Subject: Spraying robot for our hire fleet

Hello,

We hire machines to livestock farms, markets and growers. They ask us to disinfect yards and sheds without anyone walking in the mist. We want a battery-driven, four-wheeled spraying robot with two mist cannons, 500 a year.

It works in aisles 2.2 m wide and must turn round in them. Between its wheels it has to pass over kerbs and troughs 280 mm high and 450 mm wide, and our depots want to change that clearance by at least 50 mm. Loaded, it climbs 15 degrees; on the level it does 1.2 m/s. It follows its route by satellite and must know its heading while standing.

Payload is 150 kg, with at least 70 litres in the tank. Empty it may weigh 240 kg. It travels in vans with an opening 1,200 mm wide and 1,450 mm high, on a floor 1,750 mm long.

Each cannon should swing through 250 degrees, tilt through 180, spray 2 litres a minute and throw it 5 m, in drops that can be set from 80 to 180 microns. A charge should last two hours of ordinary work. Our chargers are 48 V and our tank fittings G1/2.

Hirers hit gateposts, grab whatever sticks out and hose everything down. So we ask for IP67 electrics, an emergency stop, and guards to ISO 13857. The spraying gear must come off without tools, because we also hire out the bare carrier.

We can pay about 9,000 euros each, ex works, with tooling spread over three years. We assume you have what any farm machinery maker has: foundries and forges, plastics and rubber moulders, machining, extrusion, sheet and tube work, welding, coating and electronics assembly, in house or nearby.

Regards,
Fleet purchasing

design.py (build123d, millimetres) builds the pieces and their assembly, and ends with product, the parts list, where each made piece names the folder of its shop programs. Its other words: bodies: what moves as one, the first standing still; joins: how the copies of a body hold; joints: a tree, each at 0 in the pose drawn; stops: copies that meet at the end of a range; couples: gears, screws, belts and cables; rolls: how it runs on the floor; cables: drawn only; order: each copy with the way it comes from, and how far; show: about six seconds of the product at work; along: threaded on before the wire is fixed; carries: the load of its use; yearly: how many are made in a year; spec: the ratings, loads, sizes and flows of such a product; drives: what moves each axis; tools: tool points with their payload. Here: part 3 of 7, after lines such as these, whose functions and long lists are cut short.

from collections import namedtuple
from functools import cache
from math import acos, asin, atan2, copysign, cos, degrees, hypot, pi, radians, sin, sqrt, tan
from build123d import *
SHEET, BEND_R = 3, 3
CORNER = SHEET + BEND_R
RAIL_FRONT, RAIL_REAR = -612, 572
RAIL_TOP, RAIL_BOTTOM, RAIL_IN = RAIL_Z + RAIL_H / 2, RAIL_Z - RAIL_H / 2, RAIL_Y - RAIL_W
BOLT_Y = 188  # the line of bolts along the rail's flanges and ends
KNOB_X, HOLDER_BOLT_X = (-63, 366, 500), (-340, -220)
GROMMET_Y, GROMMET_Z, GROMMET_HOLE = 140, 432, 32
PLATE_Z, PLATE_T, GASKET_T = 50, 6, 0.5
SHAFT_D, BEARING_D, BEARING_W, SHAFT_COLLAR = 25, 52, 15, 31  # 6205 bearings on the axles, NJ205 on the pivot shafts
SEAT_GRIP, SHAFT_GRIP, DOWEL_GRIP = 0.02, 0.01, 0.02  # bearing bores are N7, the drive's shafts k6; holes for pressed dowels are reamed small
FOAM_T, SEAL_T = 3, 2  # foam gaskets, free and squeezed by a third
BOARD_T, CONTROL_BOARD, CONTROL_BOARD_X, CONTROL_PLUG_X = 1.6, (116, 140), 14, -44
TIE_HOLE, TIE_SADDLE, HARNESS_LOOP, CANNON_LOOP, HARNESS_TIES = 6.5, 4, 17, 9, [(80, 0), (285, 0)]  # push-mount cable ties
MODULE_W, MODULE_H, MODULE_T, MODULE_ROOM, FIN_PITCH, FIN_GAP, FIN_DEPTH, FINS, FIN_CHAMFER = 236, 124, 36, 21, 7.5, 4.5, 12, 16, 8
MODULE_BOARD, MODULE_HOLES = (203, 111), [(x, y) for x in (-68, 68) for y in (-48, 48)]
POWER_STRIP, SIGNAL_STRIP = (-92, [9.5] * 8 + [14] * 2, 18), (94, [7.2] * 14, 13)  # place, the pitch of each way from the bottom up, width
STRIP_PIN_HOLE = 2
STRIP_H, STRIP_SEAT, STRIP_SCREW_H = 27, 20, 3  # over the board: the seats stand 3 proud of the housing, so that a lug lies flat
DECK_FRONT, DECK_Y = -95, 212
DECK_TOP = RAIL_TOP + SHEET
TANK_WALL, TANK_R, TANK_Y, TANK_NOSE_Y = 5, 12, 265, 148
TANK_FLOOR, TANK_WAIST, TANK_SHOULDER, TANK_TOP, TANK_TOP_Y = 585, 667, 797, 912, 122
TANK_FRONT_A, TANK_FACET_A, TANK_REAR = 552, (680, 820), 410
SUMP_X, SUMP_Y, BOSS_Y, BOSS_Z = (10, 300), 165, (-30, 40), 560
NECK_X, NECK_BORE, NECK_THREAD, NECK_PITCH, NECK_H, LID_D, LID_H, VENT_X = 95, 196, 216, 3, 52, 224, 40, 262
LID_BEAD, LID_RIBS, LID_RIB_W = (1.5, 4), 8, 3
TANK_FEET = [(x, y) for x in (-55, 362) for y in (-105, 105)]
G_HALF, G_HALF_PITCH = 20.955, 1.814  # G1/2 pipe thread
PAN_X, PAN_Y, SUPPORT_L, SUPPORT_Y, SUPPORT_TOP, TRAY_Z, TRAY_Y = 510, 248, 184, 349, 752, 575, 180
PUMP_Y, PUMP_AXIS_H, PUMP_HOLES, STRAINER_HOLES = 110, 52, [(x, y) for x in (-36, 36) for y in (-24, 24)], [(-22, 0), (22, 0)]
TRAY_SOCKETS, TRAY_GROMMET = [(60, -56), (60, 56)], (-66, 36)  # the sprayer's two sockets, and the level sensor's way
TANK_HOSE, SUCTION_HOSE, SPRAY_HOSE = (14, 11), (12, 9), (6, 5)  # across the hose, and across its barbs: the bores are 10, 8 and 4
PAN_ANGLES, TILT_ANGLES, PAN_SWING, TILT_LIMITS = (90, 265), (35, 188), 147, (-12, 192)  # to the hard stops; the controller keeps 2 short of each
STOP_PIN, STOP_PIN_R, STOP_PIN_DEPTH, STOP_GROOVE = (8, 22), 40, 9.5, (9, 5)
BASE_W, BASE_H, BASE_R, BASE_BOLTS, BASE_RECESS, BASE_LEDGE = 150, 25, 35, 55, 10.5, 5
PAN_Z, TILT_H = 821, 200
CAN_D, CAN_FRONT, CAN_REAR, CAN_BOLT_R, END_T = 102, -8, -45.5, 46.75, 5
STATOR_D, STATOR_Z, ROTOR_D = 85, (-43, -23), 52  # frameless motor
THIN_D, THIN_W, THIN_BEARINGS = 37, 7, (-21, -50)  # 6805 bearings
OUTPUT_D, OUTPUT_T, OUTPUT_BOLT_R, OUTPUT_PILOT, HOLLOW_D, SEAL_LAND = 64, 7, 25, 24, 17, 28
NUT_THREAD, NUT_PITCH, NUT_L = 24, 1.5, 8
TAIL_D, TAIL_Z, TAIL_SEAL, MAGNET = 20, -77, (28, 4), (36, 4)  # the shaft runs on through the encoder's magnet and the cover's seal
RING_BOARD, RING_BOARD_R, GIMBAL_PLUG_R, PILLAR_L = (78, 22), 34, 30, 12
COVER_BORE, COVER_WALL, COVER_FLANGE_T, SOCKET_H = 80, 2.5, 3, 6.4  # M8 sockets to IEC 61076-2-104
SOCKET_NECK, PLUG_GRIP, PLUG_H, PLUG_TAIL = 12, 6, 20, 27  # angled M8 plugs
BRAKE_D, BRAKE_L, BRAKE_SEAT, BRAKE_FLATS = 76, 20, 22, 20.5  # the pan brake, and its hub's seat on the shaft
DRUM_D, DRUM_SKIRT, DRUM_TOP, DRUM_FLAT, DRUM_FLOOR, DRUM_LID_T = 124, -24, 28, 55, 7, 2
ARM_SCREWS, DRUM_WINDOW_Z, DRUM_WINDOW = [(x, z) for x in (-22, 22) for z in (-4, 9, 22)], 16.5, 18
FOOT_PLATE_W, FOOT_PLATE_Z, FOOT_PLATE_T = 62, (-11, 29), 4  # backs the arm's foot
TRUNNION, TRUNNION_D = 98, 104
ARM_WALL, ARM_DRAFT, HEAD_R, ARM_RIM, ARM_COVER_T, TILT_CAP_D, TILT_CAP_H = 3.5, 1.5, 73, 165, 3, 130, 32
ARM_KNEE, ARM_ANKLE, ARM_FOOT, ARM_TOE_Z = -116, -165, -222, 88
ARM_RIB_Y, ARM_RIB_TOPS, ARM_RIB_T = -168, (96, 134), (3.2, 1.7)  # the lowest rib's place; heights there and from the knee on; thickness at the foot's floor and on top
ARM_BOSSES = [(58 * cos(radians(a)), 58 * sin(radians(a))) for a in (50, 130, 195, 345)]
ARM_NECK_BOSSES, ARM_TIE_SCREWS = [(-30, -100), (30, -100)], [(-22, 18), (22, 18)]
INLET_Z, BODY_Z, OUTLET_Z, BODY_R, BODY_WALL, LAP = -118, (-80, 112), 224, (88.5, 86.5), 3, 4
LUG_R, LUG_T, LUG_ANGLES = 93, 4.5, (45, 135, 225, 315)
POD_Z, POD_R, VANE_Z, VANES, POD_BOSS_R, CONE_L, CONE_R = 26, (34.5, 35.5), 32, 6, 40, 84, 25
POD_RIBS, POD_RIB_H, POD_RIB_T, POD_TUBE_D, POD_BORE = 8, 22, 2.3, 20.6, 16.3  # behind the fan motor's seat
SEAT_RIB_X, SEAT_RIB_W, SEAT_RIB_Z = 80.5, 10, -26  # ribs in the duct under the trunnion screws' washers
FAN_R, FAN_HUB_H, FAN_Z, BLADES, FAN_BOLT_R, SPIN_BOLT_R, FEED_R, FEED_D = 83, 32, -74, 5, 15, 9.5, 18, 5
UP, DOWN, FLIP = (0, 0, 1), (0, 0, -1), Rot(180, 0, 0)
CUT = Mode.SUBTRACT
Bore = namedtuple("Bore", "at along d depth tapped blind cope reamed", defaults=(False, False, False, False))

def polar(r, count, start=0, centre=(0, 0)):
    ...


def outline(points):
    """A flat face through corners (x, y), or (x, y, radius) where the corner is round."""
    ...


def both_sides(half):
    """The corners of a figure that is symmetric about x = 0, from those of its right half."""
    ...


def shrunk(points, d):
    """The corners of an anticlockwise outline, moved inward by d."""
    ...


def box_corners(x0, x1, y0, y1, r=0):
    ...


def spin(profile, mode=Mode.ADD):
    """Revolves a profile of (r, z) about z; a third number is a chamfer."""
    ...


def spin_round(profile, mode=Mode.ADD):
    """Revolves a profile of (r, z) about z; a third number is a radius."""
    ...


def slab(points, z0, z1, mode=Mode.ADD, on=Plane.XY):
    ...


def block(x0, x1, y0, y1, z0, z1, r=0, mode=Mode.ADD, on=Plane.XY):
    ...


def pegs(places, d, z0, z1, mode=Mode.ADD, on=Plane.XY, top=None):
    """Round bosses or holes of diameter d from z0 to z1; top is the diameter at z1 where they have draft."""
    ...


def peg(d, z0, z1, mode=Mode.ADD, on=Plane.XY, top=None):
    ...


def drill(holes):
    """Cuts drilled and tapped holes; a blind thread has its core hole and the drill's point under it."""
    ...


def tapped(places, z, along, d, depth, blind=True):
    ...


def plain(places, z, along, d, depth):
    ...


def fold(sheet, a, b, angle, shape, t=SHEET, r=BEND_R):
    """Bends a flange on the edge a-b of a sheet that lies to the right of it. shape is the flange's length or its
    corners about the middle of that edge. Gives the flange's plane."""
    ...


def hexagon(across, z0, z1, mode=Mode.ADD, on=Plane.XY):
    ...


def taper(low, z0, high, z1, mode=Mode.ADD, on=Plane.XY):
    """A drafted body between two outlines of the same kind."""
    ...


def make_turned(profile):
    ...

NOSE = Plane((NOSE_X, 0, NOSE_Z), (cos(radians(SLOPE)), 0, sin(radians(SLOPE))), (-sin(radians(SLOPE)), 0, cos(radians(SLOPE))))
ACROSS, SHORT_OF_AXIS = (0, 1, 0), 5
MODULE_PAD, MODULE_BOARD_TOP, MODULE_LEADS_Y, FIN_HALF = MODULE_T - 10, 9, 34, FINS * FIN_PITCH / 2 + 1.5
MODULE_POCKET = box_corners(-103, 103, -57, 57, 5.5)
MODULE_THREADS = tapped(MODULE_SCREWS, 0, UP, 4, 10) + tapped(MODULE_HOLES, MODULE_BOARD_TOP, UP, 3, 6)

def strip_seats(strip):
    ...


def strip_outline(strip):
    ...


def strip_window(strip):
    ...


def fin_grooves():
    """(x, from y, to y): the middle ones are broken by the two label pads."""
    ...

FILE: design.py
@cache
def make_module_housing():
    with BuildPart() as housing:
        block(-MODULE_W / 2, MODULE_W / 2, -MODULE_H / 2, MODULE_H / 2, 0, MODULE_T, 2)
        for s in (-1, 1):
            block(*sorted((s * FIN_HALF, s * MODULE_W)), -MODULE_H, MODULE_H, MODULE_PAD, MODULE_T, mode=CUT)
        chamfer(housing.edges().group_by(Axis.Z)[-1].filter_by(Axis.X), FIN_CHAMFER)
        with BuildSketch(Plane.XY.offset(MODULE_T)):
            add([outline(box_corners(x - FIN_GAP / 2, x + FIN_GAP / 2, y0, y1, FIN_GAP / 2)) for x, y0, y1 in fin_grooves()])
        extrude(amount=-FIN_DEPTH, mode=CUT)
        slab(MODULE_POCKET, 0, MODULE_ROOM, CUT)
        for x, y in MODULE_HOLES:
            slab([(x - 10, y / abs(y) * 58), (x - 10, y / abs(y) * 57), (x - 4.5, y / abs(y) * 57, 5.5), (x - 4.5, y - y / abs(y) * 4.5, 4.5), (x + 4.5, y - y / abs(y) * 4.5, 4.5),
                  (x + 4.5, y / abs(y) * 57, 5.5), (x + 10, y / abs(y) * 57), (x + 10, y / abs(y) * 58)], MODULE_BOARD_TOP, MODULE_ROOM)
        for strip in (POWER_STRIP, SIGNAL_STRIP):
            slab(strip_window(strip), 0, MODULE_T, CUT)
        block(100, MODULE_W, MODULE_LEADS_Y - 9, MODULE_LEADS_Y + 9, 0, 7, mode=CUT)
        drill(MODULE_THREADS)
    return housing.part


def make_module_board():
    with BuildPart() as board:
        block(-MODULE_BOARD[0] / 2, MODULE_BOARD[0] / 2, -MODULE_BOARD[1] / 2, MODULE_BOARD[1] / 2, 0, BOARD_T, 5)
        pegs(MODULE_HOLES, 3.2, 0, BOARD_T, CUT)
        pegs(strip_seats(POWER_STRIP), STRIP_PIN_HOLE, 0, BOARD_T, CUT)
    return board.part


def make_strip(strip):
    _, pitches, wide = strip
    with BuildPart() as piece:
        slab(strip_outline(strip), 0, STRIP_H)
        for (x, y), pitch in zip(strip_seats(strip), pitches):
            block(x - wide / 2, x + wide / 2, y - pitch / 2 + 0.7, y + pitch / 2 - 0.7, STRIP_SEAT, STRIP_H, mode=CUT)
            pegs([(x, y)], 0.76 * pitch, STRIP_SEAT, STRIP_SEAT + STRIP_SCREW_H, top=0.62 * pitch)
            for dx, dy in ((0.22 * pitch, 0.4), (0.4, 0.22 * pitch)):
                block(x - dx, x + dx, y - dy, y + dy, STRIP_SEAT + STRIP_SCREW_H / 2, STRIP_H, mode=CUT)
    return piece.part


MODULE_LEAD_Z, MODULE_PLUG_X = 3.6, 76


def make_module_potting():
    """Poured from the back. It buries the board, and fills the leads' slot and the gaps round the strips; the parts' room is drawn as two hollows."""
    board_z = MODULE_BOARD_TOP - BOARD_T
    with BuildPart() as potting:
        slab(MODULE_POCKET, 0, MODULE_ROOM)
        block(100, MODULE_W / 2, MODULE_LEADS_Y - 9, MODULE_LEADS_Y + 9, 0, 7)
        for strip in (POWER_STRIP, SIGNAL_STRIP):
            slab(strip_window(strip), MODULE_ROOM, MODULE_PAD - 1.5)
            slab(strip_outline(strip), MODULE_BOARD_TOP, MODULE_PAD, CUT)
        add(make_module_housing(), mode=CUT)
        block(-MODULE_BOARD[0] / 2, MODULE_BOARD[0] / 2, -MODULE_BOARD[1] / 2, MODULE_BOARD[1] / 2, board_z, MODULE_BOARD_TOP, 5, CUT)
        pegs(MODULE_HOLES, 5.8, board_z - 2.6, MODULE_ROOM, CUT)
        block(-81, 81, -42, 42, MODULE_BOARD_TOP, MODULE_ROOM - 1.5, mode=CUT)
        block(MODULE_PLUG_X - 8, MODULE_PLUG_X + 8, MODULE_LEADS_Y - 8, MODULE_LEADS_Y + 8, 1, board_z, mode=CUT)
        pegs([(MODULE_LEADS_Y, MODULE_LEAD_Z)], 5.5, MODULE_PLUG_X, MODULE_W / 2, CUT, Plane.YZ)
    return potting.part


def make_power_strip():
    return make_strip(POWER_STRIP)


def make_signal_strip():
    return make_strip(SIGNAL_STRIP)


# ================================================================ sprayer deck, tank and support
SUPPORT_X = (PAN_X - SUPPORT_L / 2, PAN_X + SUPPORT_L / 2)
BASE_HOLES = [(x, y) for x in (-BASE_BOLTS, BASE_BOLTS) for y in (-BASE_BOLTS, BASE_BOLTS)]


def make_sprayer_deck():
    half = [(DECK_FRONT, DECK_Y, 12), (RAIL_REAR, DECK_Y, 12), (SUPPORT_X[1] + 6, RAIL_IN, 6)]
    with BuildPart() as deck:
        slab([*half, *((x, -y, r) for x, y, r in reversed(half))], 0, SHEET)
        block(SUPPORT_X[0] + 14, SUPPORT_X[1] - 16, -142, 142, 0, SHEET, 10, CUT)
        for x in (SUMP_X[0] + 30, SUMP_X[1] - 125):
            for y in (-130, 20):
                block(x, x + 95, y, y + 110, 0, SHEET, 20, CUT)
        pegs([(x, s * BOLT_Y) for x in KNOB_X for s in (-1, 1)], 9, 0, SHEET, CUT)
        pegs([(PAN_X - BASE_BOLTS, s * (PAN_Y - BASE_BOLTS)) for s in (-1, 1)], 14, 0, SHEET, CUT)  # for the driver
        pegs(TANK_FEET, 6.6, 0, SHEET, CUT)
    return deck.part


KNOB_PROFILE = [(0, 0), (17, 0, 0.5), (17, 9), (36, 11), (36, 19), (31, 24), (0, 24)]
KNOB_THREAD = tapped([(0, 0)], 0, UP, 8, 12.5)


def make_clamp_knob():
    with BuildPart() as knob:
        spin(KNOB_PROFILE)
        drill(KNOB_THREAD)
    return knob.part


def through(p, q, along):
    """A face of the tank through two points, running along a third direction."""
    return Plane(p, z_dir=(Vector(q) - Vector(p)).cross(Vector(along)))


def on_nose(a, y, h=0):
    return NOSE.from_local_coords((a, y, h))


FACET = Plane(on_nose(TANK_FACET_A[0], TANK_NOSE_Y), on_nose(TANK_FACET_A[1], TANK_Y) - on_nose(TANK_FACET_A[0], TANK_NOSE_Y),
              NOSE.z_dir.cross(on_nose(TANK_FACET_A[1], TANK_Y) - on_nose(TANK_FACET_A[0], TANK_NOSE_Y)))


def rounded_block(faces, middle, radius, inset):
    """The body round middle that these faces and their mirror images bound, with round edges."""
    core = Solid.make_box(1200, 800, 600, Plane((-500, -400, 450)))
    for face in faces:
        for s in (1, -1):
            at, way = (Vector(v.X, s * v.Y, v.Z) for v in (face.origin, face.z_dir))
            way = way if way.dot(at - Vector(middle)) > 0 else -way
            core = core.cut(Solid.make_box(4000, 4000, 2000, Plane(Plane(at - way * radius, z_dir=way).from_local_coords((-2000, -2000, 0)), Plane(at, z_dir=way).x_dir, way))).solid()
    return core.offset_3d([], radius - inset, kind=Kind.ARC)


@cache
def tank_body(inset):
    """The tank's outside, or with inset the room in it."""
    level, upright = (lambda z: Plane((0, 0, z))), (lambda x: Plane((x, 0, 0), z_dir=(1, 0, 0)))
    side = lambda y: Plane((0, y, 0), z_dir=ACROSS)
    shared = [level(TANK_FLOOR), level(TANK_TOP), through((0, TANK_TOP_Y, TANK_TOP), (0, TANK_Y, TANK_SHOULDER), (1, 0, 0))]
    nose = [*shared, side(TANK_NOSE_Y), Plane(on_nose(TANK_FRONT_A, 0), z_dir=NOSE.x_dir), through((-296, 0, 864), (-196, 0, TANK_TOP), ACROSS), upright(100)]
    main = [*shared, side(TANK_Y), FACET, Plane(on_nose(TANK_FACET_A[0] - 30, 0), z_dir=NOSE.x_dir), upright(TANK_REAR), through((0, TANK_Y, TANK_WAIST), (0, TANK_Y - 20, TANK_FLOOR), (1, 0, 0)),
            through((304, 0, TANK_TOP), (TANK_REAR, 0, 802), ACROSS), through((366, TANK_Y, 0), (TANK_REAR, TANK_Y - 52, 0), UP)]
    ridge = [level(790), level(TANK_TOP - 16), upright(250), through((0, 60, TANK_TOP - 16), (0, 130, 790), (1, 0, 0)), through((376, 0, TANK_TOP - 16), (TANK_REAR - 12, 0, 790), ACROSS)]
    sump = [level(DECK_TOP), level(TANK_FLOOR + 40), side(SUMP_Y), *map(upright, SUMP_X)]
    panels = [(Plane(on_nose(0, TANK_NOSE_Y), NOSE.x_dir, ACROSS), [(585, 62, 14), (648, 70, 14), (648, 310, 14), (612, 296, 14), (585, 220, 14)]),
              (FACET, [(32, 118, 14), (136, 228, 14), (140, 340, 14), (100, 372, 14), (32, 366, 14)]),
              (Plane((0, TANK_Y, 0), (1, 0, 0), ACROSS), [(92, -772, 14), (346, -772, 14), (346, -690, 14), (138, -690, 14)])]
    with BuildPart() as body:
        add([rounded_block(faces, middle, r, inset) for faces, middle, r in ((nose, (0, 0, 750), TANK_R), (main, (200, 0, 750), TANK_R), (ridge, (320, 0, 850), TANK_R), (sump, (150, 0, 560), 8))])
        for face, corners in panels:
            grow = inset * tan(atan2(1, 2) / 2) - 3
            with BuildPart(mode=Mode.PRIVATE) as recess:
                taper(outline(shrunk(corners, -grow)), -5 - inset, outline(shrunk(corners, -grow - 12)), 1 - inset, on=face)
                mirror(about=Plane.XZ)
            add(recess.part, mode=CUT)
        if inset:
            step = [e for e in body.edges().filter_by_position(Axis.Z, TANK_FLOOR + inset - 0.01, TANK_FLOOR + inset + 0.01) if abs(e.center().Y) < SUMP_Y and SUMP_X[0] < e.center().X < SUMP_X[1]]
            fillet(step, inset)
    return body.part


BOSS_HOLE, VENT_HOLE = 20, 25
TANK_HOLES = [*(Bore((SUMP_X[1], y, BOSS_Z), (-1, 0, 0), BOSS_HOLE, TANK_WALL + 1) for y in BOSS_Y), *plain([(VENT_X, 0)], TANK_TOP, DOWN, VENT_HOLE, TANK_WALL + 1)]


def make_tank():
    with BuildPart() as tank:
        add(tank_body(0))
        add(tank_body(TANK_WALL), mode=CUT)
        pegs([(NECK_X, 0)], NECK_BORE + 0.4, TANK_TOP - TANK_WALL - 1, TANK_TOP, CUT)
        drill(TANK_HOLES)
    return tank.part


NECK_THREAD_L = 26
NECK_PROFILE = [(NECK_BORE / 2 - 4, -TANK_WALL, 0.5), (NECK_BORE / 2, -TANK_WALL, 1), (NECK_BORE / 2, 0), (NECK_THREAD / 2 - 4, 0), (NECK_THREAD / 2 - 4, NECK_H - NECK_THREAD_L - 4),
                (NECK_THREAD / 2, NECK_H - NECK_THREAD_L), (NECK_THREAD / 2, NECK_H, 2), (NECK_BORE / 2 - 4, NECK_H, 1)]


def make_tank_neck():
    with BuildPart() as neck:
        spin(NECK_PROFILE)
    return neck.part


LID_TOP = 3.5
LID_DEPTH = LID_H - LID_TOP
LID_RELIEF, LID_SEAT_R = LID_DEPTH - 2, NECK_THREAD / 2 - 2
LID_MOUTH, LID_MOUTH_R = 19, NECK_THREAD / 2 + 0.3  # a plain lead, so that five turns take the cap off
LID_PROFILE = [(LID_MOUTH_R, 0), (LID_D / 2 + LID_BEAD[0], 0), (LID_D / 2 + LID_BEAD[0] - 0.1, LID_BEAD[1] - 1), (LID_D / 2, LID_BEAD[1]), (LID_D / 2 - 0.4, LID_H, 4), (0, LID_H), (0, LID_DEPTH),
               (LID_SEAT_R, LID_DEPTH), (LID_SEAT_R, LID_RELIEF), (NECK_THREAD / 2, LID_RELIEF), (NECK_THREAD / 2, LID_MOUTH), (LID_MOUTH_R, LID_MOUTH)]


def cap_ribs():
    """Grip ribs, from the bead up the skirt."""
    rib = lambda inset: outline(shrunk(box_corners(LID_D / 2 - 2, LID_D / 2 + LID_BEAD[0] - 0.2, -LID_RIB_W / 2, LID_RIB_W / 2), inset))
    for k in range(LID_RIBS):
        taper(rib(0), 2, rib(0.4), LID_H - 5, on=Plane.XY.rotated((0, 0, 360 * k / LID_RIBS)))


def make_tank_cap():
    with BuildPart() as cap:
        spin_round(LID_PROFILE)
        cap_ribs()
    return cap.part


def make_cap_gasket():
    with BuildPart() as gasket:
        peg(2 * LID_SEAT_R + 0.6, 0, FOAM_T)  # tight in the cap's seat
        peg(NECK_BORE - 4, 0, FOAM_T, CUT)
    return gasket.part


BOSS_L = 18
BOSS_PROFILE = [(7, -TANK_WALL), (BOSS_HOLE / 2 - 0.1, -TANK_WALL, 0.5), (BOSS_HOLE / 2 - 0.1, 0), (15, 0), (15, BOSS_L, 0.5), (G_HALF / 2, BOSS_L), (G_HALF / 2, 5), (7, 5)]
FOOT_H = TANK_FLOOR - DECK_TOP
FOOT_PROFILE = [(0, 0), (16, 0, 1), (16, FOOT_H - 10), (20, FOOT_H - 6), (20, FOOT_H), (0, FOOT_H)]
FOOT_HOLE = [Bore((0, 0, 0), UP, 7, 14, blind=True)]


def make_tank_boss():  # G1/2, spin-welded into the sump
    with BuildPart() as boss:
        spin(BOSS_PROFILE)
    return boss.part


def make_tank_foot():
    with BuildPart() as foot:
        spin(FOOT_PROFILE)
        drill(FOOT_HOLE)
    return foot.part


def make_tank_vent():
    with BuildPart() as vent:
        spin_round([(5, -TANK_WALL), (VENT_HOLE / 2 - 0.1, -TANK_WALL), (VENT_HOLE / 2 - 0.1, 0), (24, 0), (24, 5), (28, 5), (28, 22, 4), (0, 22), (0, 12), (5, 12)])
    return vent.part


BARB_L, DIP_BARB_Z = 30, -BOSS_L - TANK_WALL - 15


def make_outlet_barb():  # its inner barb takes the dip hose, which reaches the sump's floor
    r = TANK_HOSE[1] / 2
    with BuildPart() as barb:
        spin([(r - 1, DIP_BARB_Z), (r, DIP_BARB_Z, 0.5), (r, -9), (G_HALF / 2, -9, 0.8), (G_HALF / 2, 0), (r, 0), (r, BARB_L, 0.5), (r - 1, BARB_L)])
        hexagon(25, 0, 8)
        peg(2 * r - 2, 0, 8, CUT)
    return barb.part


# The valve hangs under the strainer, behind the chassis, where a hand reaches it from the rear; its z runs down.
VALVE_MID, VALVE_L, VALVE_INLET, VALVE_DRAIN, VALVE_HOLE = 21, 42, 36, 64, 30
VALVE_STEM = Plane((0, 0, VALVE_MID), UP, ACROSS)


def make_valve():
    r, inlet = TANK_HOSE[1] / 2, Plane((0, 0, VALVE_MID), z_dir=(-1, 0, 0))
    with BuildPart() as valve:
        spin([(r - 1, -9), (G_HALF / 2, -9, 0.8), (G_HALF / 2, 0), (14, 0), (14, VALVE_L, 2), (r, VALVE_L), (r, VALVE_DRAIN, 0.5), (r - 1, VALVE_DRAIN)])
        peg(2 * r, 10, VALVE_INLET, on=inlet)
        peg(2 * r - 2, 0, VALVE_INLET, CUT, inlet)
        peg(12, 12, 17, on=VALVE_STEM)
        peg(6.1, 9, 17, CUT, VALVE_STEM)
        peg(8.1, 9, 11.1, CUT, VALVE_STEM)
    return valve.part


def make_valve_lever():
    with BuildPart() as lever:
        peg(6, 9.1, 18, on=VALVE_STEM)
        peg(8, 9.1, 11, on=VALVE_STEM)
        block(-6, 6, -29, 8, 17.1, 22, 4, on=VALVE_STEM)
    return lever.part


def make_level_sensor():
    with BuildPart() as sensor:
        spin([(0, -9), (G_HALF / 2, -9, 0.8), (G_HALF / 2, 0), (12, 0), (12, 40, 2), (6, 40), (6, 50), (0, 50)])
        hexagon(25, 0, 8)
    return sensor.part


def make_support_plate():
    """x is the product's y, y its z."""
    with BuildPart() as plate:
        slab(both_sides([(75, DECK_TOP + 34, 8), (75, DECK_TOP), (145, DECK_TOP), (145, TRAY_Z - 3, 4), (205, TRAY_Z - 3, 10), (SUPPORT_Y, 680, 10), (SUPPORT_Y, SUPPORT_TOP, 2)]), 0, SHEET)
        for s in (-1, 1):
            slab([(s * 312, 727, 6), (s * 217, 727, 6), (s * 217, 618, 6), (s * 312, 688, 6)], 0, SHEET, CUT)
            slab([(s * 161, 727, 6), (s * 100, 727, 6), (s * 100, 612, 6), (s * 161, 612, 6)], 0, SHEET, CUT)
        for z in (604, 708):
            block(-62, 62, z, z + 22, 0, SHEET, 5, CUT)
    return plate.part


def make_channel(half_width, angle, lip):
    x = SUPPORT_L / 2 - SHEET
    with BuildPart() as channel:
        block(-x, x, CORNER - half_width, half_width - CORNER, 0, SHEET)
        for s in (-1, 1):
            fold(Plane.XY, (-s * x, s * (half_width - CORNER)), (s * x, s * (half_width - CORNER)), angle, lip)
    return channel.part


CANNON_TIES, HAND_HOLE = [(60, s * (PAN_Y - BASE_W / 2 - 10)) for s in (-1, 1)], 110


def make_support_top():
    with BuildPart() as top:
        add(make_channel(SUPPORT_Y, -90, 17))
        pegs([(0, -PAN_Y), (0, PAN_Y)], COVER_BORE + 2 * COVER_WALL + 3, 0, SHEET, CUT)
        pegs(CANNON_TIES, TIE_HOLE, 0, SHEET, CUT)
        peg(HAND_HOLE, 0, SHEET, CUT)  # the strainer's cap and screen come out through it
        pegs([(x, s * PAN_Y + y) for s in (-1, 1) for x, y in BASE_HOLES], 6.6, 0, SHEET, CUT)
    return top.part


PUMP_SCREWS = [*((x, s * PUMP_Y + y) for s in (-1, 1) for x, y in PUMP_HOLES), *STRAINER_HOLES]
SPRAYER_PANEL_THREAD, SPRAYER_THREAD, SPRAYER_NOSE, SPRAYER_SOCKET_TOP, SPRAYER_PLUG_END = 25, 23, (-22, -10), 14, -74  # M23 power connectors


def make_pump_tray():
    with BuildPart() as tray:
        add(make_channel(TRAY_Y, 90, 17))
        pegs(PUMP_SCREWS, 5.5, 0, SHEET, CUT)
        pegs(TRAY_SOCKETS, SPRAYER_PANEL_THREAD + 0.3, 0, SHEET, CUT)
        pegs([TRAY_GROMMET], GROMMET_HOLE, 0, SHEET, CUT)
        peg(VALVE_HOLE, 0, SHEET, CUT)
    return tray.part


def make_sprayer_socket():
    """Hangs under the tray, which lies on z = 0; its pins are left out."""
    nose, stub = SPRAYER_THREAD / 2, SPRAYER_PANEL_THREAD / 2
    with BuildPart() as socket:
        spin([(0, SPRAYER_NOSE[0]), (nose, SPRAYER_NOSE[0], 0.6), (nose, 0), (stub, 0), (stub, SPRAYER_SOCKET_TOP, 0.8), (0, SPRAYER_SOCKET_TOP)])
        hexagon(30, -4, 0)
    return socket.part


def make_sprayer_plug():
    """Its coupling ring is turned by hand; the gland at its end has a seal with one hole for each lead."""
    end, mouth = SPRAYER_NOSE
    with BuildPart() as plug:
        spin([(0, end), (SPRAYER_THREAD / 2, end), (SPRAYER_THREAD / 2, mouth), (14, mouth, 1), (14, end - 8, 1), (12.5, end - 8), (12.5, SPRAYER_PLUG_END + 12), (10, SPRAYER_PLUG_END + 12),
              (10, SPRAYER_PLUG_END, 1), (0, SPRAYER_PLUG_END)])
        hexagon(24, SPRAYER_PLUG_END + 4, SPRAYER_PLUG_END + 12)
    return plug.part


PUMP_AXIS = Plane((0, 0, PUMP_AXIS_H), (1, 0, 0), ACROSS)
PUMP_BARBS, PUMP_BARB_TOP = [(-28, 40), (28, 40)], 112

def make_pump_case():
    with BuildPart() as case:
        block(-44, 44, -32, 32, 0, 10, 6)
        block(-46, 46, -44, 44, 20, 60, 18, on=PUMP_AXIS)
        block(-22, 22, -20, 24, 10, 30)
        peg(62, -66, 20, on=PUMP_AXIS)
        for barb, (_, d) in zip(PUMP_BARBS, (SUCTION_HOSE, SPRAY_HOSE)):
            pegs([barb], d, PUMP_AXIS_H + 36, PUMP_BARB_TOP)
        peg(64, 26, 54, CUT, PUMP_AXIS)
        peg(10.06, -40, 60, CUT, PUMP_AXIS)
        pegs(PUMP_HOLES, 5, 0, 9, CUT)
    return case.part


def make_pump_rotor():
    with BuildPart() as rotor:
        peg(10, -39.9, 59, on=PUMP_AXIS)
        peg(50, 26.1, 30, on=PUMP_AXIS)
        pegs(polar(20, 3), 20, 30, 52, on=PUMP_AXIS)
    return rotor.part


STRAINER_OUT, STRAINER_BARB, STRAINER_H, STRAINER_THREAD, STRAINER_PITCH, STRAINER_THREAD_L = 102, 42, 122, 42, 2, 10


def make_strainer():
    bore, outlets = STRAINER_THREAD / 2, Plane((0, 0, STRAINER_OUT), z_dir=ACROSS)
    with BuildPart() as strainer:
        spin([(G_HALF / 2, 0), (29, 0), (29, 10), (25, 14), (25, STRAINER_H), (bore, STRAINER_H), (bore, 14), (5, 14), (5, 10), (G_HALF / 2, 10)])
        peg(SUCTION_HOSE[1], -STRAINER_BARB, STRAINER_BARB, on=outlets)
        peg(SUCTION_HOSE[1] - 2, -STRAINER_BARB, STRAINER_BARB, CUT, outlets)
        peg(2 * bore, 14, STRAINER_H, CUT)
        pegs(STRAINER_HOLES, 5, 0, 9, CUT)
    return strainer.part


def make_strainer_cap():  # the screen hangs from it
    r, tip = STRAINER_THREAD / 2, -STRAINER_THREAD_L
    with BuildPart() as cap:
        spin([(0, 8), (26, 8, 2), (26, 0), (r, 0), (r, tip, 1), (15, tip), (15, 15 - STRAINER_H), (14, 15 - STRAINER_H), (14, 0), (0, 0)])
        block(-22, 22, -4, 4, 8, 20, 3)
    return cap.part


# ================================================================ gimbal cartridge: the same for pan and tilt, but that a pan cartridge has a brake behind its end plate, and so a longer shaft and cover
# It is built, sealed and tested as a unit. A lip seal at each end of the shaft, two gaskets and two sealed sockets shut motor and board in;
# the hollow shaft is a tunnel through it for the hose and cables. Drum and barrel are screwed to its flange from the front.
CAN_REAR_BOLTS, CAN_FRONT_BOLTS, OUTPUT_BOLTS, RING_PILLARS = polar(CAN_BOLT_R, 4), polar(CAN_BOLT_R, 4, 45), polar(OUTPUT_BOLT_R, 4, 45), polar(RING_BOARD_R, 3, 90)
END_TOP, THIN_SEAT, THIN_SHOULDER = CAN_REAR - GASKET_T, (THIN_D - SEAT_GRIP) / 2, 16.5
END_Z = END_TOP - END_T
COVER_Z = END_Z - GASKET_T
COVER_BACK, COVER_FLOOR = COVER_Z - COVER_FLANGE_T, END_Z - PILLAR_L - BOARD_T - SOCKET_H
COVER_END = COVER_FLOOR - COVER_WALL
CAN_PROFILE = [(STATOR_D / 2, CAN_REAR, 0.5), (CAN_D / 2, CAN_REAR, 0.5), (CAN_D / 2, CAN_FRONT, 0.8), (THIN_SEAT, CAN_FRONT, 0.5), (THIN_SEAT, THIN_BEARINGS[0]),
               (THIN_SHOULDER, THIN_BEARINGS[0]), (THIN_SHOULDER, STATOR_Z[1]), (STATOR_D / 2, STATOR_Z[1])]
CAN_HOLES = [*tapped(CAN_REAR_BOLTS, CAN_REAR, UP, 4, 12.5), *tapped(CAN_FRONT_BOLTS, CAN_FRONT, DOWN, 4, 10),
             Bore((STOP_PIN_R, 0, CAN_FRONT), DOWN, STOP_PIN[0] - DOWEL_GRIP, STOP_PIN_DEPTH + 0.5, blind=True, reamed=True)]
END_PROFILE = [(THIN_SEAT, END_Z, 0.5), (COVER_BORE / 2 - 1.5, END_Z), (COVER_BORE / 2 - 1.5, END_Z - 2.5), (COVER_BORE / 2 - 0.03, END_Z - 2.5, 0.5), (COVER_BORE / 2 - 0.03, END_Z),
               (CAN_D / 2, END_Z, 0.5), (CAN_D / 2, END_TOP), (STATOR_D / 2 - 0.02, END_TOP), (STATOR_D / 2 - 0.02, END_TOP + 2.5, 0.5), (22.5, END_TOP + 2.5),
               (22.5, END_TOP + 5, 0.5), (THIN_SHOULDER, END_TOP + 5), (THIN_SHOULDER, THIN_BEARINGS[1] + THIN_W), (THIN_SEAT, THIN_BEARINGS[1] + THIN_W)]
LEADS_AT, GIMBAL_SOCKETS = (0, -34), [(GIMBAL_PLUG_R, 0), (-GIMBAL_PLUG_R, 0)]
BRAKE_BOLTS = polar(RING_BOARD_R, 3, 60)
END_HOLES = plain(CAN_REAR_BOLTS, END_Z, UP, 4.5, END_T) + plain([LEADS_AT], END_Z, UP, 8, END_T + 2.5) + tapped(RING_PILLARS + BRAKE_BOLTS, END_Z, UP, 3, END_T + 2.5, False)
TAIL_SEAT = COVER_FLOOR - 1
NUT_Z = THIN_BEARINGS[1] - NUT_L
RELIEF = (THIN_BEARINGS[1] - 1.65, THIN_BEARINGS[1] + 1, NUT_THREAD / 2 - 1.2)  # from z, to z, radius
OUTPUT_HOLES = tapped(OUTPUT_BOLTS, 0, DOWN, 4, OUTPUT_T, False)
NUT_PROFILE = [(NUT_THREAD / 2, 0), (18, 0, 0.5), (18, NUT_L - 1), (14.2, NUT_L - 1), (14.2, NUT_L), (NUT_THREAD / 2, NUT_L)]
NUT_HOLES = [Bore((s * 18, 0, 3.5), (-s, 0, 0), 3, 3, blind=True) for s in (-1, 1)]  # for a pin spanner


def cover_profile(longer):
    floor, end, seat, wall, boss = COVER_FLOOR - longer, COVER_END - longer, TAIL_SEAT - longer, COVER_BORE / 2 + COVER_WALL, TAIL_SEAL[0] / 2 + 3
    return [(COVER_BORE / 2, COVER_Z, 0.5), (CAN_D / 2, COVER_Z), (CAN_D / 2, COVER_BACK, 0.5), (wall, COVER_BACK), (wall, end, 1), (boss, end), (boss, seat - TAIL_SEAL[1], 0.5),
            (TAIL_SEAL[0] / 2, seat - TAIL_SEAL[1], 0.5), (TAIL_SEAL[0] / 2, seat), (TAIL_D / 2 + 1, seat), (TAIL_D / 2 + 1, floor), (COVER_BORE / 2, floor)]


def cover_holes(longer):
    return plain(CAN_REAR_BOLTS, COVER_Z, DOWN, 4.5, COVER_FLANGE_T) + plain(GIMBAL_SOCKETS, COVER_END - longer, UP, 8.2, COVER_WALL)


def output_profile(longer):
    seat = [(BRAKE_SEAT / 2, NUT_Z - longer, 0.3), (BRAKE_SEAT / 2, NUT_Z), (NUT_THREAD / 2, NUT_Z + 1)] if longer else [(NUT_THREAD / 2, NUT_Z, 0.8)]
    return [(HOLLOW_D / 2, TAIL_Z - longer, 0.3), (TAIL_D / 2, TAIL_Z - longer, 0.6), (TAIL_D / 2, NUT_Z - longer), *seat, (NUT_THREAD / 2, RELIEF[1]),
            (SHAFT_D / 2, RELIEF[1] + 0.8), (SHAFT_D / 2, THIN_BEARINGS[0] + THIN_W), (SEAL_LAND / 2, THIN_BEARINGS[0] + THIN_W, 0.3), (SEAL_LAND / 2, -OUTPUT_T), (OUTPUT_D / 2, -OUTPUT_T, 0.5),
            (OUTPUT_D / 2, 0, 0.5), (OUTPUT_PILOT / 2, 0), (OUTPUT_PILOT / 2, 2, 0.5), (HOLLOW_D / 2, 2, 0.5)]


def make_gimbal_can():
    with BuildPart() as can:
        spin(CAN_PROFILE)
        drill(CAN_HOLES)
    return can.part


def make_end_plate():
    with BuildPart() as plate:
        spin(END_PROFILE)
        drill(END_HOLES)
    return plate.part


def make_gimbal_cover(longer=0):
    with BuildPart() as cover:
        spin(cover_profile(longer))
        drill(cover_holes(longer))
    return cover.part


def make_pan_cover():
    return make_gimbal_cover(BRAKE_L)


def make_gimbal_gasket():
    with BuildPart() as gasket:
        peg(CAN_D, 0, GASKET_T)
        peg(STATOR_D + 0.2, 0, GASKET_T, CUT)
        pegs(CAN_REAR_BOLTS, 4.5, 0, GASKET_T, CUT)
    return gasket.part


def make_gimbal_socket():  # its shoulder has an O-ring
    return make_turned([(0, 0), (5.5, 0), (5.5, SOCKET_H), (4, SOCKET_H), (4, SOCKET_H + SOCKET_NECK, 0.4), (2.8, SOCKET_H + SOCKET_NECK), (2.8, SOCKET_H + 2), (0, SOCKET_H + 2)])


PLUG_AXIS = PLUG_H - PLUG_GRIP - 4.5


def make_gimbal_plug():
    """z = 0 is the socket's mouth, and the cable leaves toward -y; its pins are left out."""
    with BuildPart() as plug:
        spin([(0, 0), (4, 0), (4, -PLUG_GRIP), (5, -PLUG_GRIP, 0.3), (5, 3, 0.3), (4.5, 3), (4.5, PLUG_H - PLUG_GRIP, 1), (0, PLUG_H - PLUG_GRIP)])
        peg(8, 0, PLUG_TAIL, on=Plane((0, 0, PLUG_AXIS), z_dir=(0, -1, 0)), top=6.5)
    return plug.part


def make_gimbal_shaft(longer=0):
    with BuildPart() as shaft:
        spin(output_profile(longer))
        spin_round(box_corners(RELIEF[2], SHAFT_D, RELIEF[0], RELIEF[1]), CUT)
        drill(OUTPUT_HOLES)
    return shaft.part


def make_pan_shaft():  # two flats drive the brake's hub
    with BuildPart() as shaft:
        add(make_gimbal_shaft(BRAKE_L))
        for s in (-1, 1):
            block(*sorted((s * BRAKE_FLATS / 2, s * BRAKE_SEAT)), -BRAKE_SEAT, BRAKE_SEAT, NUT_Z - BRAKE_L, NUT_Z, mode=CUT)
    return shaft.part


BRAKE_BACK, BRAKE_HUB_D, BRAKE_DISC_D, BRAKE_DISC_Z, BRAKE_LEAD_AT = END_Z - BRAKE_L, 30, 56, (NUT_Z - 4, NUT_Z - 2), (28, -9)
BRAKE_THREADS = tapped(RING_PILLARS, BRAKE_BACK, UP, 3, 6)


def make_pan_brake():
    """Screwed to the end plate; the board's pillars stand on its back, and the motor's leads pass in its notch."""
    bore, room, (z0, z1) = BRAKE_HUB_D / 2 + 0.5, BRAKE_DISC_D / 2 + 0.5, BRAKE_DISC_Z
    with BuildPart() as brake:
        spin([(bore, BRAKE_BACK), (BRAKE_D / 2, BRAKE_BACK, 0.5), (BRAKE_D / 2, END_Z, 0.5), (19, END_Z), (19, NUT_Z - 0.5), (bore, NUT_Z - 0.5), (bore, z1 + 0.1), (room, z1 + 0.1), (room, z0 - 0.1), (bore, z0 - 0.1)])
        block(-4, 4, -BRAKE_D, LEADS_AT[1] + 4, BRAKE_BACK, END_Z, 4, CUT)
        pegs(BRAKE_BOLTS, 3.4, BRAKE_BACK, END_Z, CUT)
        drill(BRAKE_THREADS)
    return brake.part


def make_brake_hub():
    with BuildPart() as hub:
        peg(BRAKE_HUB_D, NUT_Z - BRAKE_L, NUT_Z)
        peg(BRAKE_DISC_D, *BRAKE_DISC_Z)
        with BuildSketch(Plane.XY.offset(NUT_Z)):
            Circle(BRAKE_SEAT / 2 + 0.03)
            Rectangle(BRAKE_FLATS + 0.06, BRAKE_D, mode=Mode.INTERSECT)
        extrude(amount=-BRAKE_L, mode=CUT)
    return hub.part


def make_gimbal_nut():
    with BuildPart() as nut:
        spin(NUT_PROFILE)
        drill(NUT_HOLES)
    return nut.part


def make_stator():
    z0, z1 = STATOR_Z
    with BuildPart() as stator:
        spin([(ROTOR_D / 2 + 0.5, z0 + 3), (ROTOR_D / 2 + 3, z0), (STATOR_D / 2 - 0.02, z0, 0.5), (STATOR_D / 2 - 0.02, z1, 0.5), (ROTOR_D / 2 + 3, z1), (ROTOR_D / 2 + 0.5, z1 - 3)])
    return stator.part


def make_rotor():
    z0, z1 = STATOR_Z[0] + 3, STATOR_Z[1] - 3
    with BuildPart() as rotor:
        spin([(SHAFT_D / 2 + 0.02, z0), (ROTOR_D / 2, z0), (ROTOR_D / 2, z1), (14.2, z1), (14.2, THIN_BEARINGS[0]), (SHAFT_D / 2 + 0.02, THIN_BEARINGS[0])])
    return rotor.part


def make_gimbal_board():
    with BuildPart() as board:
        peg(RING_BOARD[0], 0, BOARD_T)
        peg(RING_BOARD[1], 0, BOARD_T, CUT)
        pegs([(x, -y) for x, y in RING_PILLARS], 3.2, 0, BOARD_T, CUT)
    return board.part


# ================================================================ pan base, drum and arm
BASE_SEAT, BASE_POCKET_D, BASE_BORE = BASE_H - BASE_RECESS, 108, 86
BASE_OUTLINE = box_corners(-BASE_W / 2, BASE_W / 2, -BASE_W / 2, BASE_W / 2, BASE_R)
BASE_THREADS, BASE_SCREW_HOLES = tapped(BASE_HOLES, 0, UP, 6, 14.5), plain(CAN_REAR_BOLTS, BASE_SEAT - BASE_LEDGE, UP, 4.5, BASE_LEDGE)


def make_pan_base():
    with BuildPart() as base:
        slab(BASE_OUTLINE, 0, BASE_H)
        chamfer(base.edges().group_by(Axis.Z)[-1], 2)
        peg(BASE_POCKET_D, 0, BASE_SEAT - BASE_LEDGE, CUT)
        peg(BASE_BORE, 0, BASE_H, CUT)
        peg(CAN_D + 0.2, BASE_SEAT, BASE_H, CUT)
        drill(BASE_THREADS + BASE_SCREW_HOLES)
    return base.part


DRUM_LID_SCREWS = polar(52, 3, 90)
DRUM_PROFILE = [(CAN_D / 2 + 1.5, DRUM_SKIRT, 0.5), (DRUM_D / 2, DRUM_SKIRT, 1), (DRUM_D / 2, DRUM_TOP, 0.5), (31, DRUM_TOP, 0.5), (31, DRUM_FLOOR),
                (OUTPUT_PILOT / 2 + 0.02, DRUM_FLOOR, 1), (OUTPUT_PILOT / 2 + 0.02, 0, 0.5), (CAN_D / 2 + 1.5, 0)]
DRUM_HOLES = [*plain(OUTPUT_BOLTS, DRUM_FLOOR, DOWN, 4.5, DRUM_FLOOR), *tapped(DRUM_LID_SCREWS, DRUM_TOP, DOWN, 3, 7),
              Bore((0, -DRUM_FLAT, DRUM_WINDOW_Z), ACROSS, DRUM_WINDOW, 27)]
DRUM_THREADS = [Bore((x, -DRUM_FLAT, z), ACROSS, 5, 10, True, z > 0) for x, z in ARM_SCREWS]  # the lowest pair goes through the skirt


def stop_groove():
    """The can's stop pin runs in it, so that cable and hose cannot be wound up."""
    swing = PAN_SWING - degrees((STOP_GROOVE[0] - STOP_PIN[0]) / 2 / STOP_PIN_R)
    with BuildSketch(mode=Mode.PRIVATE) as groove:
        SlotArc(Edge.make_circle(STOP_PIN_R, start_angle=-swing, end_angle=swing), STOP_GROOVE[0])
    return groove.face()


def make_pan_drum():
    groove = stop_groove()
    with BuildPart() as drum:
        spin(DRUM_PROFILE)
        block(-DRUM_D, DRUM_D, -DRUM_D, -DRUM_FLAT, DRUM_SKIRT, DRUM_TOP, mode=CUT)
        extrude(groove, STOP_GROOVE[1], dir=UP, mode=CUT)
        drill(DRUM_HOLES + DRUM_THREADS)
    return drum.part


def make_drum_lid():
    with BuildPart() as lid:
        peg(DRUM_D - 1, 0, DRUM_LID_T)
        block(-DRUM_D, DRUM_D, -DRUM_D, 0.5 - DRUM_FLAT, 0, DRUM_LID_T, mode=CUT)
        pegs(DRUM_LID_SCREWS, 3.4, 0, DRUM_LID_T, CUT)
    return lid.part


# The arm's origin is where the two axes meet; y is up, z runs out along the tilt axis.
HEAD_LEAN, NECK_HALF = 24, (46, 42)
HEAD_WALL_Z = TRUNNION - CAN_FRONT - ARM_WALL
COVER_ANGLE, COVER_BEND_R = degrees(atan2(ARM_RIM - ARM_TOE_Z, ARM_KNEE - ARM_FOOT)), 6
ARM_FOOT_HOLES = [(x, z - TILT_H) for x, z in ARM_SCREWS]
TILT_CAN_BOLTS = [(x, -y) for x, y in CAN_FRONT_BOLTS]


def arm_corners():
    lean = radians(HEAD_LEAN)
    flank = lambda y: (HEAD_R + y * sin(lean)) / cos(lean)
    return both_sides([(NECK_HALF[1], ARM_FOOT, 14), (NECK_HALF[0], (NECK_HALF[0] * cos(lean) - HEAD_R) / sin(lean), 80), (flank(HEAD_R), HEAD_R, HEAD_R)])


def arm_side(wall, past=0):
    """Seen along the barrel, as (y, z): the floor steps in toward the drum, and the rim follows it."""
    toe = ARM_TOE_Z - 20 * tan(radians(COVER_ANGLE))
    floor = shrunk([(ARM_FOOT - 20, DRUM_FLAT), (ARM_ANKLE, DRUM_FLAT, 14), (ARM_KNEE, HEAD_WALL_Z, 24), (HEAD_R + 20, HEAD_WALL_Z), (HEAD_R + 20, 300), (ARM_FOOT - 20, 300)], wall)[:4]
    return [*floor, (floor[3][0], ARM_RIM + past), (ARM_KNEE, ARM_RIM + past, COVER_BEND_R), (floor[0][0], toe + past)]


def arm_body(wall, past=0):
    lean, z0, z1 = tan(radians(ARM_DRAFT)), DRUM_FLAT - 5, ARM_RIM + 15
    with BuildPart() as body:
        taper(outline(shrunk(arm_corners(), wall + (ARM_RIM - z0) * lean)), z0, outline(shrunk(arm_corners(), wall + (ARM_RIM - z1) * lean)), z1)
        slab(arm_side(wall, past), -100, 100, Mode.INTERSECT, Plane.YZ)
        floor = [e for f in body.faces() if f.normal_at().Z < -0.5 for e in f.edges()]
        fillet([e for e in floor if sum(e.is_same(other) for other in floor) == 1], 7 - wall)
    return body.part


def arm_ribs():
    """One rib across the ankle and two crosses up the neck keep the open shell from twisting; hose and leads lie over them.
    100 N along the barrel move it 1.4 and give 20 MPa in the foot, so that the arm bears some 500 N."""
    crosses = [((-s * x0, y0), (s * x1, y1)) for s in (-1, 1) for x0, y0, x1, y1 in ((39, ARM_RIB_Y, 41, ARM_KNEE), (41, ARM_KNEE, 57, -50))]
    low, high = ARM_RIB_TOPS
    with BuildPart() as ribs:
        for a, b in [((-HEAD_R, ARM_RIB_Y), (HEAD_R, ARM_RIB_Y)), *crosses]:
            along = Vector(b) - Vector(a)
            root, top = (outline(box_corners(0, along.length, -t / 2, t / 2)) for t in ARM_RIB_T)
            taper(root, DRUM_FLAT, top, high + 1, on=Plane(a, along, UP))
        slab([(ARM_FOOT, 0), (0, 0), (0, high), (ARM_KNEE, high), (ARM_RIB_Y + 2, low), (ARM_FOOT, low)], -HEAD_R, HEAD_R, Mode.INTERSECT, Plane.YZ)
        add(arm_body(ARM_WALL / 2), mode=Mode.INTERSECT)
    return ribs.part


def make_arm():
    inside, bosses = HEAD_WALL_Z + ARM_WALL, ARM_BOSSES + ARM_NECK_BOSSES
    with BuildPart() as arm:
        add(arm_body(0))
        add(arm_body(ARM_WALL, 5), mode=CUT)
        add(arm_ribs())
        peg(CAN_D + 5, inside - 1, inside + 3)  # centres the cartridge
        peg(CAN_D + 0.3, inside, inside + 3, CUT)
        pegs(bosses, 9.2, inside - 1, ARM_RIM, top=7.8)
        pegs(bosses, 2.6, ARM_RIM - 12, ARM_RIM, CUT, top=2.85)
        pegs(bosses, 5.2, HEAD_WALL_Z, ARM_RIM - 14.5, CUT, top=4.2)
        peg(OUTPUT_D + 3, HEAD_WALL_Z, inside, CUT, top=OUTPUT_D + 2.8)
        pegs(TILT_CAN_BOLTS, 4.5, HEAD_WALL_Z, inside, CUT)
        pegs([(STOP_PIN_R, 0)], STOP_PIN[0] + 0.4, HEAD_WALL_Z, inside, CUT)  # the stop pin clocks the cartridge
        pegs(ARM_FOOT_HOLES, 5.5, DRUM_FLAT, DRUM_FLAT + ARM_WALL, CUT)
        pegs([(0, DRUM_WINDOW_Z - TILT_H)], DRUM_WINDOW + 1, DRUM_FLAT, DRUM_FLAT + ARM_WALL + 1, CUT, top=DRUM_WINDOW + 0.8)
    return arm.part


def make_foot_plate():
    """Clamps the whole of the arm's foot on the drum's flat: its six screws, at 3 N m, put 10 MPa on the nylon. y is the drum's z."""
    with BuildPart() as plate:
        block(-FOOT_PLATE_W / 2, FOOT_PLATE_W / 2, *FOOT_PLATE_Z, 0, FOOT_PLATE_T, 8)
        block(-DRUM_WINDOW / 2 - 1, DRUM_WINDOW / 2 + 1, DRUM_WINDOW_Z - DRUM_WINDOW / 2 - 1, 2 * DRUM_TOP, 0, FOOT_PLATE_T, DRUM_WINDOW / 2 + 1, CUT)
        pegs(ARM_SCREWS, 5.5, 0, FOOT_PLATE_T, CUT)
    return plate.part


COVER_KNEE = ARM_KNEE + COVER_BEND_R * tan(radians(COVER_ANGLE / 2))
COVER_SKIRT = Pos(0, COVER_KNEE, ARM_RIM - COVER_BEND_R) * Rot(COVER_ANGLE, 0, 0) * Pos(0, 0, COVER_BEND_R) * Rot(0, 0, 180)
TIE_MOUNT_H = 8


def make_tie_mount():  # hose and leads are tied to the two of them
    with BuildPart() as mount:
        block(-8, 8, -5, 5, -TIE_MOUNT_H, 0, 2)
        for s in (-1, 1):
            block(s * 5.5 - 0.8, s * 5.5 + 0.8, -5, 5, -6, -2, mode=CUT)
        peg(2.4, -TIE_MOUNT_H, 0, CUT)
    return mount.part


def make_arm_cover():
    face, knee = Plane.XY.offset(ARM_RIM), COVER_KNEE
    long, half, toe = hypot(ARM_RIM - ARM_TOE_Z, ARM_KNEE - ARM_FOOT) - 5, NECK_HALF[0] - 1.2, NECK_HALF[1] - 2
    with BuildPart() as cover:
        slab(arm_corners(), 0, ARM_COVER_T, on=face)
        block(-100, 100, ARM_FOOT - 1, knee, 0, ARM_COVER_T, mode=CUT, on=face)
        peg(96, 0, ARM_COVER_T, CUT, face)  # under the cap
        block(-16, 16, -61, 0, 0, ARM_COVER_T, 8, CUT, face)  # for the hose and cable
        pegs(ARM_BOSSES + ARM_NECK_BOSSES, 4, 0, ARM_COVER_T, CUT, face)
        skirt = fold(face, (half, knee), (-half, knee), -COVER_ANGLE, both_sides([(half, 0), (toe, long, 14)]), ARM_COVER_T, COVER_BEND_R)
        block(-6, 6, 22, 86, 0, ARM_COVER_T, 5, CUT, skirt)
        pegs(ARM_TIE_SCREWS, 3.2, 0, ARM_COVER_T, CUT, skirt)
    return cover.part


TILT_CAP_WALL = 2.5


def make_tilt_cap():
    r, wall = TILT_CAP_D / 2, TILT_CAP_WALL
    with BuildPart() as cap:
        spin_round([(r - wall, 0), (r, 0), (r - 0.4, TILT_CAP_H, 3.5), (0, TILT_CAP_H), (0, TILT_CAP_H - wall), (r - wall - 0.35, TILT_CAP_H - wall)])
        pegs(ARM_BOSSES, 11.4, 0, TILT_CAP_H - wall + 0.2, top=12)
        pegs(ARM_BOSSES, 7.4, SHEET, TILT_CAP_H, CUT, top=8)
        pegs(ARM_BOSSES, 4, 0, SHEET, CUT)
    return cap.part


# ================================================================ barrel; z runs with the air, x along the tilt axis
LUG_SPOTS = [(LUG_R * cos(radians(a)), LUG_R * sin(radians(a))) for a in LUG_ANGLES]
LUG_Z = (BODY_Z[0] + LAP, BODY_Z[1] - LAP - LUG_T)
POD_BOSSES, FAN_BOLTS, SPIN_BOLTS = polar(POD_BOSS_R, 3, 90), polar(FAN_BOLT_R, 4, 45), polar(SPIN_BOLT_R, 2, 90)
POD_FLOOR, CONE_END, POD_NOTCH = POD_Z + BODY_WALL, BODY_Z[1] + CONE_L, 26
TRUNNION_FACE = Plane.YZ


def duct(wall, past=0):
    """The barrel's cone, so far inside its skin."""
    rate = (BODY_R[1] - BODY_R[0]) / (BODY_Z[1] - BODY_Z[0])
    return [(0, BODY_Z[0] - past), (BODY_R[0] - wall - rate * past, BODY_Z[0] - past), (BODY_R[1] - wall + rate * past, BODY_Z[1] + past), (0, BODY_Z[1] + past)]


def pod(wall, past=0):
    return [(0, POD_Z + wall), (POD_R[0] - wall, POD_Z + wall, 4 - wall), (POD_R[1] - wall, BODY_Z[1]), *([(POD_R[1] - wall, BODY_Z[1] + past)] if past else []), (0, BODY_Z[1] + past)]


def pod_notch(r):
    """The way for the leads and the hose into the pod."""
    return Solid.make_loft([Plane.XY.offset(z) * outline(box_corners(20, x, -y, y)).outer_wire() for z, x, y in ((BODY_Z[1] - POD_NOTCH, r, 8), (BODY_Z[1] + 1, r + 1, 9))], ruled=True)


def stop_rib(grow):
    """In the trunnion: the can's stop pin meets one end of it at each end of the tilt."""
    half = 180 - (TILT_LIMITS[1] - TILT_LIMITS[0]) / 2 - degrees(asin((STOP_PIN[0] / 2 + 0.08 - grow) / STOP_PIN_R))
    inner, outer = ([Vector(STOP_PIN_R + s * (1.6 + grow), 0).rotate(Axis.Z, 180 + k * half) for k in (-s, 0, s)] for s in (-1, 1))
    return Face(Wire([Edge.make_three_point_arc(*outer), Edge.make_line(outer[2], inner[0]), Edge.make_three_point_arc(*inner), Edge.make_line(inner[2], outer[0])]))


def seat_ribs():
    """They run on to the outlet's end with draft, so that the duct's slide draws."""
    return [Solid.make_loft([Plane.XY.offset(z) * outline(box_corners(SEAT_RIB_X - grow, BODY_R[0], y - SEAT_RIB_W / 2 - grow, y + SEAT_RIB_W / 2 + grow)).outer_wire()
                             for z in (SEAT_RIB_Z, BODY_Z[1]) for grow in [(z - SEAT_RIB_Z) / 100]], ruled=True) for y, _ in OUTPUT_BOLTS[:2]]


def pod_ribs():
    """They tie the floor to the pod's wall and to a tube round the leads; every second one stops short of a screw. With the long vanes they put the
    rocking of motor and fan at 300 Hz, half as much again as the fan's top speed."""
    top = POD_FLOOR + POD_RIB_H
    peg(POD_TUBE_D, POD_FLOOR, top, top=POD_TUBE_D - 0.4)
    for k in range(POD_RIBS):
        rib = box_corners(FAN_BOLT_R + 6 if k % 2 else POD_BORE / 2, POD_R[0] - 1, -POD_RIB_T / 2, POD_RIB_T / 2)
        taper(outline(rib), POD_FLOOR - 1, outline(shrunk(rib, 0.21)), top, on=Plane.XY.rotated((0, 0, 360 * k / POD_RIBS)))
    peg(POD_BORE, POD_Z, top, CUT, top=POD_BORE + 0.5)
